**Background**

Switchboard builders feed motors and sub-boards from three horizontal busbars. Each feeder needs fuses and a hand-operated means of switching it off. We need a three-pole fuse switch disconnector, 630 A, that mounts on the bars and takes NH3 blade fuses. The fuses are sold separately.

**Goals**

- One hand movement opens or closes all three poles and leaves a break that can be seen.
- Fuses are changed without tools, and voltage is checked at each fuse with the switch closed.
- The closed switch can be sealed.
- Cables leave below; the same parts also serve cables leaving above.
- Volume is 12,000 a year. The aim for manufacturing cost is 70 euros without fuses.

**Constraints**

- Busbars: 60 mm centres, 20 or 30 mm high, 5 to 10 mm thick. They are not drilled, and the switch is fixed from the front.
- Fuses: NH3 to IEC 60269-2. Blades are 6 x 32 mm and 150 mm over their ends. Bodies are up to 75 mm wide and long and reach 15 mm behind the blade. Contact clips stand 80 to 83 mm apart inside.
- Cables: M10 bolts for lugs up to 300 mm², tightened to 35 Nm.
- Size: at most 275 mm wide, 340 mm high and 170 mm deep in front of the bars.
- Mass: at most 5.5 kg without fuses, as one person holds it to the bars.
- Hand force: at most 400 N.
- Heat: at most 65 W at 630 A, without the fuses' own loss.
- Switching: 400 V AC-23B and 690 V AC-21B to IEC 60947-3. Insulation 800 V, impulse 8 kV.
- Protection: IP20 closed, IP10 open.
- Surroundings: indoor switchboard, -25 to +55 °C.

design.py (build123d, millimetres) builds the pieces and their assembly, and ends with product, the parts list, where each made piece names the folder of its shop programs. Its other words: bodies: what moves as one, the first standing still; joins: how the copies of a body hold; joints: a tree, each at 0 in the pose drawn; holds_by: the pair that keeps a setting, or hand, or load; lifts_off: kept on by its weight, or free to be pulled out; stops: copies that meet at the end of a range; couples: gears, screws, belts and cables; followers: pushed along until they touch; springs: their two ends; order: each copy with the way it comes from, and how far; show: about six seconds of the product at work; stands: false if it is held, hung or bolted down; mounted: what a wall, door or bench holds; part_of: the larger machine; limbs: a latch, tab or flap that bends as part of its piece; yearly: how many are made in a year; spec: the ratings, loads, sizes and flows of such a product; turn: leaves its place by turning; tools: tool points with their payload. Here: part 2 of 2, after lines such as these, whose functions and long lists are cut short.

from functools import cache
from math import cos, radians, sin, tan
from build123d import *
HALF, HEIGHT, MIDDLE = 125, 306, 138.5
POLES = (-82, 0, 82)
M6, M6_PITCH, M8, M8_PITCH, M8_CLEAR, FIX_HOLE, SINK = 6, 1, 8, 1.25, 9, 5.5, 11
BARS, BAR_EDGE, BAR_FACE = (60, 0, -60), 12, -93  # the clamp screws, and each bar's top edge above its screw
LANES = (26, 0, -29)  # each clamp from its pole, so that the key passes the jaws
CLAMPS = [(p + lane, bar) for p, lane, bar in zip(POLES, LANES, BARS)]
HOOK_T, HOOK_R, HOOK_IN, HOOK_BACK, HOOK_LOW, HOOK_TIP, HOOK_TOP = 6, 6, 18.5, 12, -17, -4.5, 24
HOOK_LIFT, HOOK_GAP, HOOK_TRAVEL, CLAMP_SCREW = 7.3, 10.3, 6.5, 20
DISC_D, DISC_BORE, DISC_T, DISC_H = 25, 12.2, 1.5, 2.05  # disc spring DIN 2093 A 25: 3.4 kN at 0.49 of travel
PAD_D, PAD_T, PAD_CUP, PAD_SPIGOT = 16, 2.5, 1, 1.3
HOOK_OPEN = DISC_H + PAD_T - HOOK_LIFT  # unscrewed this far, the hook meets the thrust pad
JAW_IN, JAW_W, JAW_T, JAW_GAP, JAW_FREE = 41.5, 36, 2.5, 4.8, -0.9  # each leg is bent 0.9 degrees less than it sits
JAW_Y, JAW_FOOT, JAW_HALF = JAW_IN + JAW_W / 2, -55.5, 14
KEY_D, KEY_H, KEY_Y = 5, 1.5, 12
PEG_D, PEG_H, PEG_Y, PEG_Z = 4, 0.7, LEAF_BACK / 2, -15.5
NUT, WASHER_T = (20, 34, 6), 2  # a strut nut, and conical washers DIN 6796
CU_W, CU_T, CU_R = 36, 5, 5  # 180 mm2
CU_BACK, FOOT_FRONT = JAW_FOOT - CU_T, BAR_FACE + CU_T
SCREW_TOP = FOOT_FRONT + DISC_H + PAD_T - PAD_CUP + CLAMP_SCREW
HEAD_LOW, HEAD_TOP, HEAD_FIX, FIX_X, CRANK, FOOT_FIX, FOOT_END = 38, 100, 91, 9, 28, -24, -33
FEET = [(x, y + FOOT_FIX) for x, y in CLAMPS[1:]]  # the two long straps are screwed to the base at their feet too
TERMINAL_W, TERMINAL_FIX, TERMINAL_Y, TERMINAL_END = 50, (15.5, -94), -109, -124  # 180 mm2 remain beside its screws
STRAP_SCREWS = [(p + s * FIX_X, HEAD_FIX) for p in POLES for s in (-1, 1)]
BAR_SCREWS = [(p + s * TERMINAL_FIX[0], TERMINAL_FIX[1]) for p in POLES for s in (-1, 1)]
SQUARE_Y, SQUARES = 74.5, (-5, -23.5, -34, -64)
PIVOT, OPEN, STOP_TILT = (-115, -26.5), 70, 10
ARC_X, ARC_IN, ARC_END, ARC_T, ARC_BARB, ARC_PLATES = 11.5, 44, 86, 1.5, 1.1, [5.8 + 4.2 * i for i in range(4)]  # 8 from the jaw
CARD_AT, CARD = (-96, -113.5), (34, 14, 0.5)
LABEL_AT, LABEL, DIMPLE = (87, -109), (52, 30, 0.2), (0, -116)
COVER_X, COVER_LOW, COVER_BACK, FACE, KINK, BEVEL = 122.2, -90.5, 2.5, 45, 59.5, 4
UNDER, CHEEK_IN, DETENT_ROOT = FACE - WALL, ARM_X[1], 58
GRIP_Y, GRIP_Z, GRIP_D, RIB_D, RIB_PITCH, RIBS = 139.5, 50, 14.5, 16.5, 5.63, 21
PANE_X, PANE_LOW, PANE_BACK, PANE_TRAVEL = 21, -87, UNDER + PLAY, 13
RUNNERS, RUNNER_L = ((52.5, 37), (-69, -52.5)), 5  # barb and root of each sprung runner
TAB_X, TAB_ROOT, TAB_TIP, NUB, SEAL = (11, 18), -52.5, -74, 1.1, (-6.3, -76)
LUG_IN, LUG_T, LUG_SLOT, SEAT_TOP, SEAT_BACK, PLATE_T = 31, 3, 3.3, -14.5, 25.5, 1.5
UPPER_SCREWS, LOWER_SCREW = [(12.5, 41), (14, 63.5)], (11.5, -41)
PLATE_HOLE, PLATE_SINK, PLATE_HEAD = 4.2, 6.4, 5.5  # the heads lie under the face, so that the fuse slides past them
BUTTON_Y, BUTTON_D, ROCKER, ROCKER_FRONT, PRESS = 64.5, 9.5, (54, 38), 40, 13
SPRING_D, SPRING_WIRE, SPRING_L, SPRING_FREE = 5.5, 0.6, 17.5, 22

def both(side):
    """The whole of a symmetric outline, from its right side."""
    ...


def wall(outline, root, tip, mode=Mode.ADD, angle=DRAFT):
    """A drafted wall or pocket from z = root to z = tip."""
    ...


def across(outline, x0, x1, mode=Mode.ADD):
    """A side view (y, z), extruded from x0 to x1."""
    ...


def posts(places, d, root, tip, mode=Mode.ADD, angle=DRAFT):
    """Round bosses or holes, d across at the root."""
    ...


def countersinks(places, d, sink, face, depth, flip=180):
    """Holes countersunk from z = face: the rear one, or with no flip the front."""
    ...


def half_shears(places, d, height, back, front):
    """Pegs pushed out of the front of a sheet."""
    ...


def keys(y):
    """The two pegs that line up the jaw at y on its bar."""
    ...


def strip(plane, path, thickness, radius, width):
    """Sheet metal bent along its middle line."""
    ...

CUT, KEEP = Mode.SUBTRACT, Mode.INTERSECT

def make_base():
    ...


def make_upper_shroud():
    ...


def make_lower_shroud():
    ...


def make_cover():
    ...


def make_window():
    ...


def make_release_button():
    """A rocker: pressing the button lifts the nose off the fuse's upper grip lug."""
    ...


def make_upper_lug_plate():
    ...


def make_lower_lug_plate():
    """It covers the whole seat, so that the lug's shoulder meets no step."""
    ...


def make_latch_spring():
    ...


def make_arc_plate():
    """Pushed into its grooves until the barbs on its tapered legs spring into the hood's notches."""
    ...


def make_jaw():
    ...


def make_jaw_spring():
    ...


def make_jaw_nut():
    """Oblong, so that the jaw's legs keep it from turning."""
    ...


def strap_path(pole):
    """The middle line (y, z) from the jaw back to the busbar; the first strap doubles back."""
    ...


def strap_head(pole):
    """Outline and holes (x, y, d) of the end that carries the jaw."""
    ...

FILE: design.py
@cache
def strap(pole):
    outline, holes = strap_head(pole)
    with BuildPart() as part:
        strip(Plane.YZ.offset(LANES[pole]), strap_path(pole), CU_T, CU_R, CU_W)
        wall(outline, JAW_FOOT, CU_BACK, angle=0)
        for x, y, d in holes:
            posts([(x, y)], d, JAW_FOOT, CU_BACK, CUT, 0)
        half_shears(keys(JAW_Y), KEY_D, KEY_H, CU_BACK, JAW_FOOT)
        if pole:
            countersinks([(LANES[pole], BARS[pole] + FOOT_FIX)], FIX_HOLE, SINK, BAR_FACE, CU_T)
    return part.part


def make_top_strap():
    return strap(0)


def make_middle_strap():
    return strap(1)


def make_bottom_strap():
    return strap(2)


@cache
def make_terminal_bar():
    wide = TERMINAL_FIX[1] + 8
    with BuildPart() as bar:
        with BuildSketch(Plane.XY.offset(JAW_FOOT)):
            Polygon(*both([(TERMINAL_W / 2, TERMINAL_END), (TERMINAL_W / 2, wide), (CU_W / 2, wide + 8), (CU_W / 2, -JAW_IN)]), align=None)
            fillet(vertices(), 3)
            for y, d in ((-JAW_Y, M8_CLEAR), (TERMINAL_Y, 11)):  # 11: for an M10 cable lug
                with Locations((0, y)):
                    Circle(d / 2, mode=CUT)
        extrude(amount=-CU_T)
        countersinks(both([TERMINAL_FIX]), FIX_HOLE, SINK, JAW_FOOT, CU_T, 0)
        half_shears(keys(-JAW_Y), KEY_D, KEY_H, CU_BACK, JAW_FOOT)
    return bar.part


HOOK_WEB, HOOK_FINGER = FOOT_FRONT + HOOK_LIFT, BAR_FACE - HOOK_GAP
HOOK_PATH = both([(HOOK_IN + HOOK_T / 2, HOOK_WEB + HOOK_T / 2), (HOOK_IN + HOOK_T / 2, HOOK_FINGER - HOOK_BACK)])
HOOK_CHEEK = [(HOOK_LOW, BAR_FACE + 0.2), (BAR_EDGE, BAR_FACE + 0.2), (BAR_EDGE, HOOK_FINGER), (HOOK_TIP + 1.5, HOOK_FINGER), (HOOK_TIP, HOOK_FINGER - 1.5),
              (HOOK_TIP, HOOK_FINGER - 8), (3, HOOK_FINGER - HOOK_BACK), (HOOK_TOP - 5, HOOK_FINGER - HOOK_BACK), (HOOK_TOP, HOOK_FINGER - 5)]
HOOK_NOTCH = both([(6, -HOOK_LOW + 1), (8, HOOK_TOP)])  # clears the boss at the strap's foot when the hook is turned round


@cache
def make_busbar_hook():
    """Straddles the strap and hangs over the bar's top edge; at 3 Nm its screw draws the fingers against the bar with 3.4 kN."""
    with BuildPart() as hook:
        strip(Plane.XZ, HOOK_PATH, HOOK_T, HOOK_R, 3 * HOOK_TOP)
        across([(HOOK_LOW, 0), *HOOK_CHEEK, (HOOK_TOP, 0)], -CU_W, CU_W, KEEP)
        wall(HOOK_NOTCH, HOOK_WEB, HOOK_WEB + HOOK_T, CUT, 0)
        posts([(0, 0)], M6, HOOK_WEB, HOOK_WEB + HOOK_T, CUT, 0)
    return hook.part


PAD_PROFILE = [(0, -PAD_SPIGOT), (DISC_BORE / 2 - 0.4, -PAD_SPIGOT), (DISC_BORE / 2 - 0.1, -1), (DISC_BORE / 2 - 0.1, 0), (PAD_D / 2, 0), (PAD_D / 2, PAD_T - 0.5),
               (PAD_D / 2 - 0.5, PAD_T), (M6 / 2 + 0.2, PAD_T), (M6 / 2, PAD_T - PAD_CUP), (0, PAD_T - PAD_CUP)]


@cache
def make_thrust_pad():
    """Takes the clamp screw's tip in its cup, and centres the disc spring that keeps the pressure on the bar."""
    with BuildPart() as pad:
        with BuildSketch(Plane.XZ):
            Polygon(*PAD_PROFILE, align=None)
        revolve()
    return pad.part


@cache
def make_disc_spring():
    with BuildPart() as disc:
        with BuildSketch(Plane.XZ):
            inner, outer = DISC_BORE / 2, DISC_D / 2
            Polygon((inner, DISC_H - DISC_T), (outer - 0.2, 0), (outer, 0), (outer, DISC_T), (inner + 0.2, DISC_H), (inner, DISC_H), align=None)
        revolve()
    return disc.part


def sheet(size):
    with BuildPart() as part:
        with BuildSketch():
            RectangleRounded(size[0], size[1], 0.5)
        extrude(amount=size[2])
    return part.part


def make_marker_card():
    return sheet(CARD)


def make_rating_label():
    return sheet(LABEL)


@cache
def hexagon(flats, height, d, length=0):
    """A bolt, or without a length a nut."""
    with BuildPart() as part:
        with BuildSketch():
            RegularPolygon(flats / 2, 6, major_radius=False)
        extrude(amount=height)
        posts([(0, 0)], d, 0, -length or height, Mode.ADD if length else CUT, 0)
    return part.part


@cache
def washer(bore, d, thickness):
    """A conical washer, pressed flat."""
    with BuildPart() as part:
        posts([(0, 0)], d, 0, thickness, angle=0)
        posts([(0, 0)], bore, 0, thickness, CUT, 0)
    return part.part


@cache
def tapping_screw(d, length, head, height):  # the tapping screws are drawn without their recesses
    with BuildPart() as screw:
        with BuildSketch(Plane.XZ):
            Polygon((0, -length), (d / 10, -length), (d / 2, 0.8 * d - length), (d / 2, 0), (head / 2, 0), (head / 2, 0.6 * height), (head / 3, height), (0, height), align=None)
        revolve()
    return screw.part


@cache
def countersunk_screw(d, length, head, edge):
    """Its origin is where the cone is widest."""
    with BuildPart() as screw:
        with BuildSketch(Plane.XZ):
            tip = edge - length
            Polygon((0, tip), (d / 10, tip), (d / 2, tip + 0.8 * d), (d / 2, (d - head) / 2), (head / 2, 0), (head / 2, edge), (0, edge), align=None)
        revolve()
    return screw.part


@cache
def make_clamp_screw():
    with BuildPart() as screw:
        posts([(0, 0)], M6, 0, -CLAMP_SCREW, angle=0)
        chamfer(edges().group_by(Axis.Z)[0], 0.6)
        with BuildSketch():
            RegularPolygon(1.5, 6, major_radius=False)
        extrude(amount=-3.5, mode=CUT)
    return screw.part


def place(x=0, y=0, z=0, turn=0, flip=0):
    return Pos(0, 0, MIDDLE) * Rot(90, 0, 0) * Pos(x, y, z) * Rot(0, flip, turn)


def at(x, y, z):
    return [x, -z, MIDDLE + y]


JAWS = [(p, s * JAW_Y, turn) for s, turn in ((1, 0), (-1, 180)) for p in POLES]

if __name__ == "__main__":
    assembly = Compound(children=[
        place() * make_base(),  # Base-1
        place() * make_upper_shroud(),  # Upper shroud-1
        place() * make_lower_shroud(),  # Lower shroud-1
        place() * make_cover(),  # Cover-1
        *[place(p) * make_window() for p in POLES],  # Window
        *[place(p) * make_release_button() for p in POLES],  # Release button
        *[place(p, BUTTON_Y, SEAT_BACK) * make_latch_spring() for p in POLES],  # Latch spring
        *[place(p) * make_upper_lug_plate() for p in POLES],  # Upper lug plate
        *[place(p) * make_lower_lug_plate() for p in POLES],  # Lower lug plate
        *[place(p + x, y, SEAT_BACK - PLATE_T + (PLATE_SINK - PLATE_HEAD) / 2, flip=180) * countersunk_screw(2.9, 13, PLATE_HEAD, 0.4) for p in POLES for x, y in both([*UPPER_SCREWS, LOWER_SCREW])],  # Plate screw
        *[place(p, 0, z) * make_arc_plate() for p in POLES for z in ARC_PLATES],  # Arc plate
        *[place(x, y, 0, turn) * make_jaw() for x, y, turn in JAWS],  # Jaw
        *[place(x, y, 0, turn) * Pos(0, PEG_Y) * make_jaw_spring() for x, y, turn in JAWS],  # Jaw spring
        *[place(x, y, CU_BACK - WASHER_T, flip=180) * hexagon(13, 5.3, M8, 20) for x, y, _ in JAWS],  # Jaw bolt
        *[place(x, y, z) * washer(8.4, 18, WASHER_T) for z in (JAW_FOOT + JAW_T, CU_BACK - WASHER_T) for x, y, _ in JAWS],  # Jaw washer
        *[place(x, y, JAW_FOOT + JAW_T + WASHER_T) * make_jaw_nut() for x, y, _ in JAWS],  # Jaw nut
        place(POLES[0]) * make_top_strap(),  # Top strap-1
        place(POLES[1]) * make_middle_strap(),  # Middle strap-1
        place(POLES[2]) * make_bottom_strap(),  # Bottom strap-1
        *[place(p) * make_terminal_bar() for p in POLES],  # Terminal bar
        *[place(x, y, CU_BACK, flip=180) * tapping_screw(4.8, 19, 9.1, 4) for x, y in STRAP_SCREWS],  # Contact screw
        *[place(x, y, BAR_FACE + (SINK - 9.3) / 2, flip=180) * countersunk_screw(4.8, 19, 9.3, 0.55) for x, y in FEET],  # Foot screw
        *[place(x, y, JAW_FOOT - (SINK - 9.3) / 2) * countersunk_screw(4.8, 19, 9.3, 0.55) for x, y in BAR_SCREWS],  # Foot screw
        *[place(x, y, FOOT_FRONT) * make_disc_spring() for x, y in CLAMPS],  # Disc spring
        *[place(x, y, FOOT_FRONT + DISC_H) * make_thrust_pad() for x, y in CLAMPS],  # Thrust pad
        *[place(x, y) * make_busbar_hook() for x, y in CLAMPS],  # Busbar hook
        *[place(x, y, SCREW_TOP) * make_clamp_screw() for x, y in CLAMPS],  # Clamp screw
        *[place(p, TERMINAL_Y, JAW_FOOT + 2.5) * hexagon(16, 6.4, 10, 30) for p in POLES],  # Terminal bolt
        *[place(p, TERMINAL_Y, JAW_FOOT) * washer(10.5, 23, 2.5) for p in POLES],  # Terminal washer
        *[place(p, TERMINAL_Y, CU_BACK, flip=180) * hexagon(16, 8.4, 10) for p in POLES],  # Terminal nut
        place(*CARD_AT, -1.4) * make_marker_card(),  # Marker card-1
        place(*LABEL_AT) * make_rating_label(),  # Rating label-1
    ])


def each(name, last, first=1):
    return [f"{name}-{i}" for i in range(first, last + 1)]


def made(name, material, finish, **more):
    return {name: {"folder": name.lower().replace(" ", "_"), "material": material, "finish": finish, **more}}


def thread(d, pitch, z, length, male=False):
    return [{"male": male, "d": d, "pitch": pitch, "from": [0, 0, z], "to": [0, 0, z + length]}]


def put(copies, way, travel):
    return {"put": [copies] if isinstance(copies, str) else copies, "from": way, "travel": travel}


def jaw_steps(i):
    return [put(f"Jaw-{i}", FRONT, 20), put(f"Jaw washer-{i}", UP, 40), put(f"Jaw nut-{i}", UP, 40), put(f"Jaw washer-{i + 6}", UP, 60), put(f"Jaw bolt-{i}", REAR, 50)]


FRONT, REAR, UP, DOWN, ACROSS = [0, -1, 0], [0, 1, 0], [0, 0, 1], [0, 0, -1], [1, 0, 0]
GREY, HOUSING, THREE = "#cfd0d2 plastic", "PA6-GF30 V0", (1, 2, 3)
STRAPS = ["Top strap-1", "Middle strap-1", "Bottom strap-1"]

product = {
    "name": "Three-pole NH3 fuse switch disconnector for 60 mm busbars",
    "yearly": 12000,
    "pieces": {
        **made("Base", HOUSING, GREY),
        **made("Upper shroud", HOUSING, GREY),
        **made("Lower shroud", HOUSING, GREY),
        **made("Cover", HOUSING, GREY),
        **made("Window", "PC V0", "clear"),
        **made("Release button", HOUSING, GREY),
        **made("Latch spring", "stainless steel 304", "stainless steel"),
        **made("Upper lug plate", "structural steel S355", "zinc steel"),
        **made("Lower lug plate", "structural steel S355", "zinc steel"),
        **made("Arc plate", "structural steel S355", "zinc steel"),
        **made("Jaw", "copper ETP", "silver"),
        **made("Jaw spring", "stainless spring steel 301", "stainless steel"),
        **made("Top strap", "copper ETP", "tin"),
        **made("Middle strap", "copper ETP", "tin"),
        **made("Bottom strap", "copper ETP", "tin"),
        **made("Terminal bar", "copper ETP", "tin"),
        **made("Busbar hook", "structural steel S355", "zinc steel", threads=thread(M6, M6_PITCH, HOOK_WEB, HOOK_T)),  # the forming grade S355MC
        **made("Thrust pad", "bolt steel 23MnB4", "zinc steel"),
        **made("Marker card", "card", "white paper", flexible=True),
        **made("Rating label", "polyester film", "#c9cbcc plastic"),
        "Plate screw": {"bought": "countersunk tapping screw ISO 7050 2.9x13", "material": "steel", "finish": "zinc steel", "grams": 0.5,
                        "threads": thread(2.9, -1.1, -1.3, -11.3, male=True)},
        "Contact screw": {"bought": "TAPPING 4.8x19"},
        "Foot screw": {"bought": "countersunk tapping screw ISO 7050 4.8x19", "material": "steel", "finish": "zinc steel", "grams": 2,
                       "threads": thread(4.8, -1.6, -2.25, -16.2, male=True)},
        "Clamp screw": {"bought": "ISO4026 M6x20"},
        "Disc spring": {"bought": "disc spring DIN 2093 A 25", "material": "spring steel", "finish": "zinc steel", "grams": 4.4},
        "Jaw nut": {"bought": "plain strut nut M8", "material": "steel", "finish": "zinc steel", "grams": 29, "threads": thread(M8, M8_PITCH, 0, NUT[2])},
        "Jaw bolt": {"bought": "ISO4017 M8x20"},
        "Jaw washer": {"bought": "conical spring washer DIN 6796 M8", "material": "spring steel", "finish": "zinc steel", "grams": 3},
        "Terminal bolt": {"bought": "ISO4017 M10x30"},
        "Terminal nut": {"bought": "ISO4032 M10"},
        "Terminal washer": {"bought": "conical spring washer DIN 6796 M10", "material": "spring steel", "finish": "zinc steel", "grams": 6},
    },
    "bodies": {
        "frame": ["Base-1"],
        "cover": ["Cover-1", *each("Upper lug plate", 3), *each("Lower lug plate", 3), *each("Plate screw", 18), *each("Latch spring", 3)],
        **{f"{body} {i}": [f"{piece}-{i}"] for i in THREE
           for body, piece in (("window", "Window"), ("button", "Release button"), ("screw", "Clamp screw"), ("hook", "Busbar hook"))},
    },
    "joins": [
        ["Upper shroud-1", "Base-1", "snap"], ["Lower shroud-1", "Base-1", "snap"],
        ["Marker card-1", "Lower shroud-1", "snap"],  # bowed and tucked under two tabs
        ["Rating label-1", "Lower shroud-1", "glue"],
        *[[plate, "Upper shroud-1", "snap"] for plate in each("Arc plate", 12)],
        *[[spring, jaw, "snap"] for spring, jaw in zip(each("Jaw spring", 6), each("Jaw", 6))],
    ],
    "joints": [
        {"name": "open", "type": "hinge", "on": "frame", "moves": "cover", "at": at(0, *PIVOT), "axis": ACROSS, "range": [0, OPEN],
         "lifts_off": True,  # only beyond 40 degrees, where the rims have left their pads; it is left open or taken off, with no parking notch
         "holds_by": ["Cover-1", "Base-1"]},  # the detents keep it shut; open, it lies on its stops, and between the hand holds it
        *[joint for i, p, (x, y) in zip(THREE, POLES, CLAMPS) for joint in (
            {"name": f"slide {i}", "type": "slide", "on": "cover", "moves": f"window {i}", "at": at(p, 0, FACE), "axis": DOWN, "range": [0, PANE_TRAVEL],
             "holds_by": [f"Window-{i}", "Cover-1"]},  # caught at both ends only
            {"name": f"release {i}", "type": "hinge", "on": "cover", "moves": f"button {i}", "at": at(p, *ROCKER), "axis": [-1, 0, 0], "range": [0, PRESS]},
            {"name": f"tighten {i}", "type": "hinge", "on": "frame", "moves": f"screw {i}", "at": at(x, y, FOOT_FRONT), "axis": REAR, "range": [360 * s / M6_PITCH for s in (HOOK_OPEN, HOOK_TRAVEL)]},
            {"name": f"clamp {i}", "type": "slide", "on": "frame", "moves": f"hook {i}", "at": at(x, y, HOOK_WEB), "axis": FRONT, "range": [HOOK_OPEN, HOOK_TRAVEL]})],
    ],
    "limbs": [
        *[{"name": f"detent {i}", "of": "Cover-1", "box": [[s * COVER_X - 3, DETENT_ROOT + 0.5, -10], [s * COVER_X + 3, SQUARE_Y + 5, 1.5]],
           "at": at(s * (COVER_X - 1), DETENT_ROOT + 0.5, -4), "axis": [0, -s, 0], "range": [0, 2.5]} for i, s in ((1, 1), (2, -1))],
        *[{"name": f"catch {i}", "of": f"Window-{i}", "box": [[TAB_X[0] - 0.5, TAB_TIP - 0.5, UNDER - NUB - 0.4], [TAB_X[1] + 0.5, TAB_ROOT - 0.5, FACE + 1]],
           "at": at(p + sum(TAB_X) / 2, TAB_ROOT - 0.5, FACE - 1), "axis": [-1, 0, 0], "range": [0, 3.8]} for i, p in zip(THREE, POLES)],
        *[{"name": f"runner {i}.{n}", "of": f"Window-{i}", "box": [[s * 20.3 - 1.8, min(y - 3, root), UNDER - 3], [s * 20.3 + 1.8, max(y + 3, root), FACE + 1]],
           "at": at(p + s * 20, root, FACE - 1), "axis": [0, -s if y > root else s, 0], "range": [0, 2.8]}
          for i, p in zip(THREE, POLES) for n, (s, (y, root)) in enumerate(((s, runner) for s in (1, -1) for runner in RUNNERS), 1)],
    ],
    "followers": [*[{"joint": f"detent {i}", "between": ["Cover-1", "Base-1"], "toward": -1} for i in (1, 2)],
                  *[{"joint": f"catch {i}", "between": [f"Window-{i}", "Cover-1"], "toward": -1} for i in THREE]],
    "couples": [{"follows": f"clamp {i}", "drive": f"tighten {i}", "ratio": M6_PITCH / 360, "between": [f"Busbar hook-{i}", f"Clamp screw-{i}"]} for i in THREE],
    "stops": [
        {"joint": "open", "at": 0, "between": ["Cover-1", "Upper shroud-1"]},
        {"joint": "open", "at": OPEN, "between": ["Cover-1", "Base-1"]},
        *[stop for i in THREE for stop in (
            {"joint": f"slide {i}", "at": 0, "between": [f"Window-{i}", "Cover-1"]},
            {"joint": f"slide {i}", "at": PANE_TRAVEL, "between": [f"Window-{i}", "Cover-1"]},
            {"joint": f"release {i}", "at": 0, "between": [f"Release button-{i}", "Cover-1"]},
            {"joint": f"release {i}", "at": PRESS, "between": [f"Release button-{i}", f"Upper lug plate-{i}"]},
            {"joint": f"clamp {i}", "at": HOOK_OPEN, "between": [f"Busbar hook-{i}", f"Thrust pad-{i}"]},
            {"joint": f"clamp {i}", "at": HOOK_TRAVEL, "between": [f"Busbar hook-{i}", "Base-1"]})],
    ],
    "springs": [{"copy": f"Latch spring-{i}", "from": ["cover", at(p, BUTTON_Y, SEAT_BACK)], "to": [f"button {i}", at(p, BUTTON_Y, SEAT_BACK + SPRING_L)]}
                for i, p in zip(THREE, POLES)],
    "order": [
        {"put": ["Base-1"]},
        *[step for i in THREE for step in (
            {"group": f"feed {i}", "steps": [{"put": [STRAPS[i - 1]]}, *jaw_steps(i), put(f"Disc spring-{i}", UP if i == 1 else DOWN, 60),
                                             {"put": [f"Thrust pad-{i}"], "path": [[0, -3, 0], [0, 0, 60 if i == 1 else -60]]},
                                             put(f"Busbar hook-{i}", UP if i == 1 else DOWN, 70), put(f"Clamp screw-{i}", FRONT, 80)]},
            put(f"@feed {i}", REAR, 90))],
        put(each("Contact screw", 6) + each("Foot screw", 2), REAR, 60),
        put(each("Terminal nut", 3), FRONT, 80),
        *[step for i in THREE for step in (
            {"group": f"outlet {i}", "steps": [{"put": [f"Terminal bar-{i}"]}, *jaw_steps(i + 3)]}, put(f"@outlet {i}", FRONT, 90))],
        put(each("Foot screw", 8, 3), FRONT, 80),
        put(each("Terminal washer", 3), FRONT, 80),
        put(each("Terminal bolt", 3), FRONT, 90),
        put(each("Jaw spring", 3), UP, 40),
        put(each("Jaw spring", 6, 4), DOWN, 40),
        {"group": "chutes", "steps": [{"put": ["Upper shroud-1"]}, put(each("Arc plate", 12), DOWN, 60)]},
        put("@chutes", FRONT, 120),
        put("Lower shroud-1", FRONT, 120),
        put("Marker card-1", FRONT, 10),
        put("Rating label-1", FRONT, 10),
        {"group": "cover", "steps": [
            {"put": ["Cover-1"]}, put(each("Release button", 3), REAR, 50), put(each("Latch spring", 3), REAR, 50),
            put(each("Upper lug plate", 3) + each("Lower lug plate", 3), REAR, 40), put(each("Plate screw", 18), REAR, 40), put(each("Window", 3), FRONT, 20)]},
        {"put": ["@cover"], "turn": {"at": at(0, *PIVOT), "axis": ACROSS, "angle": OPEN}, "path": [[0, 0, 42], [0, -80, 0]]},
    ],
    "show": [
        {"move": {"open": OPEN}, "seconds": 1.5},
        {"move": {f"release {i}": PRESS for i in THREE}, "seconds": 0.5},
        {"move": {f"release {i}": 0 for i in THREE}, "seconds": 0.5},
        {"move": {"open": 0}, "seconds": 1.2},
        {"move": {f"slide {i}": PANE_TRAVEL for i in THREE}, "seconds": 1},
        {"move": {f"slide {i}": 0 for i in THREE}, "seconds": 1},
    ],
    "stands": False,
    "mounted": STRAPS,  # each bar is squeezed between a strap and its hook, and the base's rails lean on it under load
    "part_of": "60 mm busbar system of a switchboard",
    "spec": {
        "volts": 690, "amps": 630, "hz": 50, "ka": 100, "bil_kv": 8, "watts_lost": 55, "cooling": "AN", "ip": "IP20", "grams": 4720,
        "size": [2 * HALF, None, HEIGHT], "celsius": [-25, 55],
        "loads": [{"on": "Cover-1", "newtons": 400, "way": REAR, "at": at(0, GRIP_Y, GRIP_Z + GRIP_D / 2)}],
        "mates": [*[[f"Jaw-{i}", "NH3 base", at(p, 0, PEG_Z), UP] for i, p in zip(THREE, POLES)], *[[s, "60 mm busbar clamp"] for s in STRAPS],
                  *[[f"Terminal bolt-{i}", "stud M10"] for i in THREE]],  # a bolt into a trapped nut
        "swap": {"pull": FRONT, "grip": "Cover-1", "release": "open", "live": True, "tools": False},
    },
}
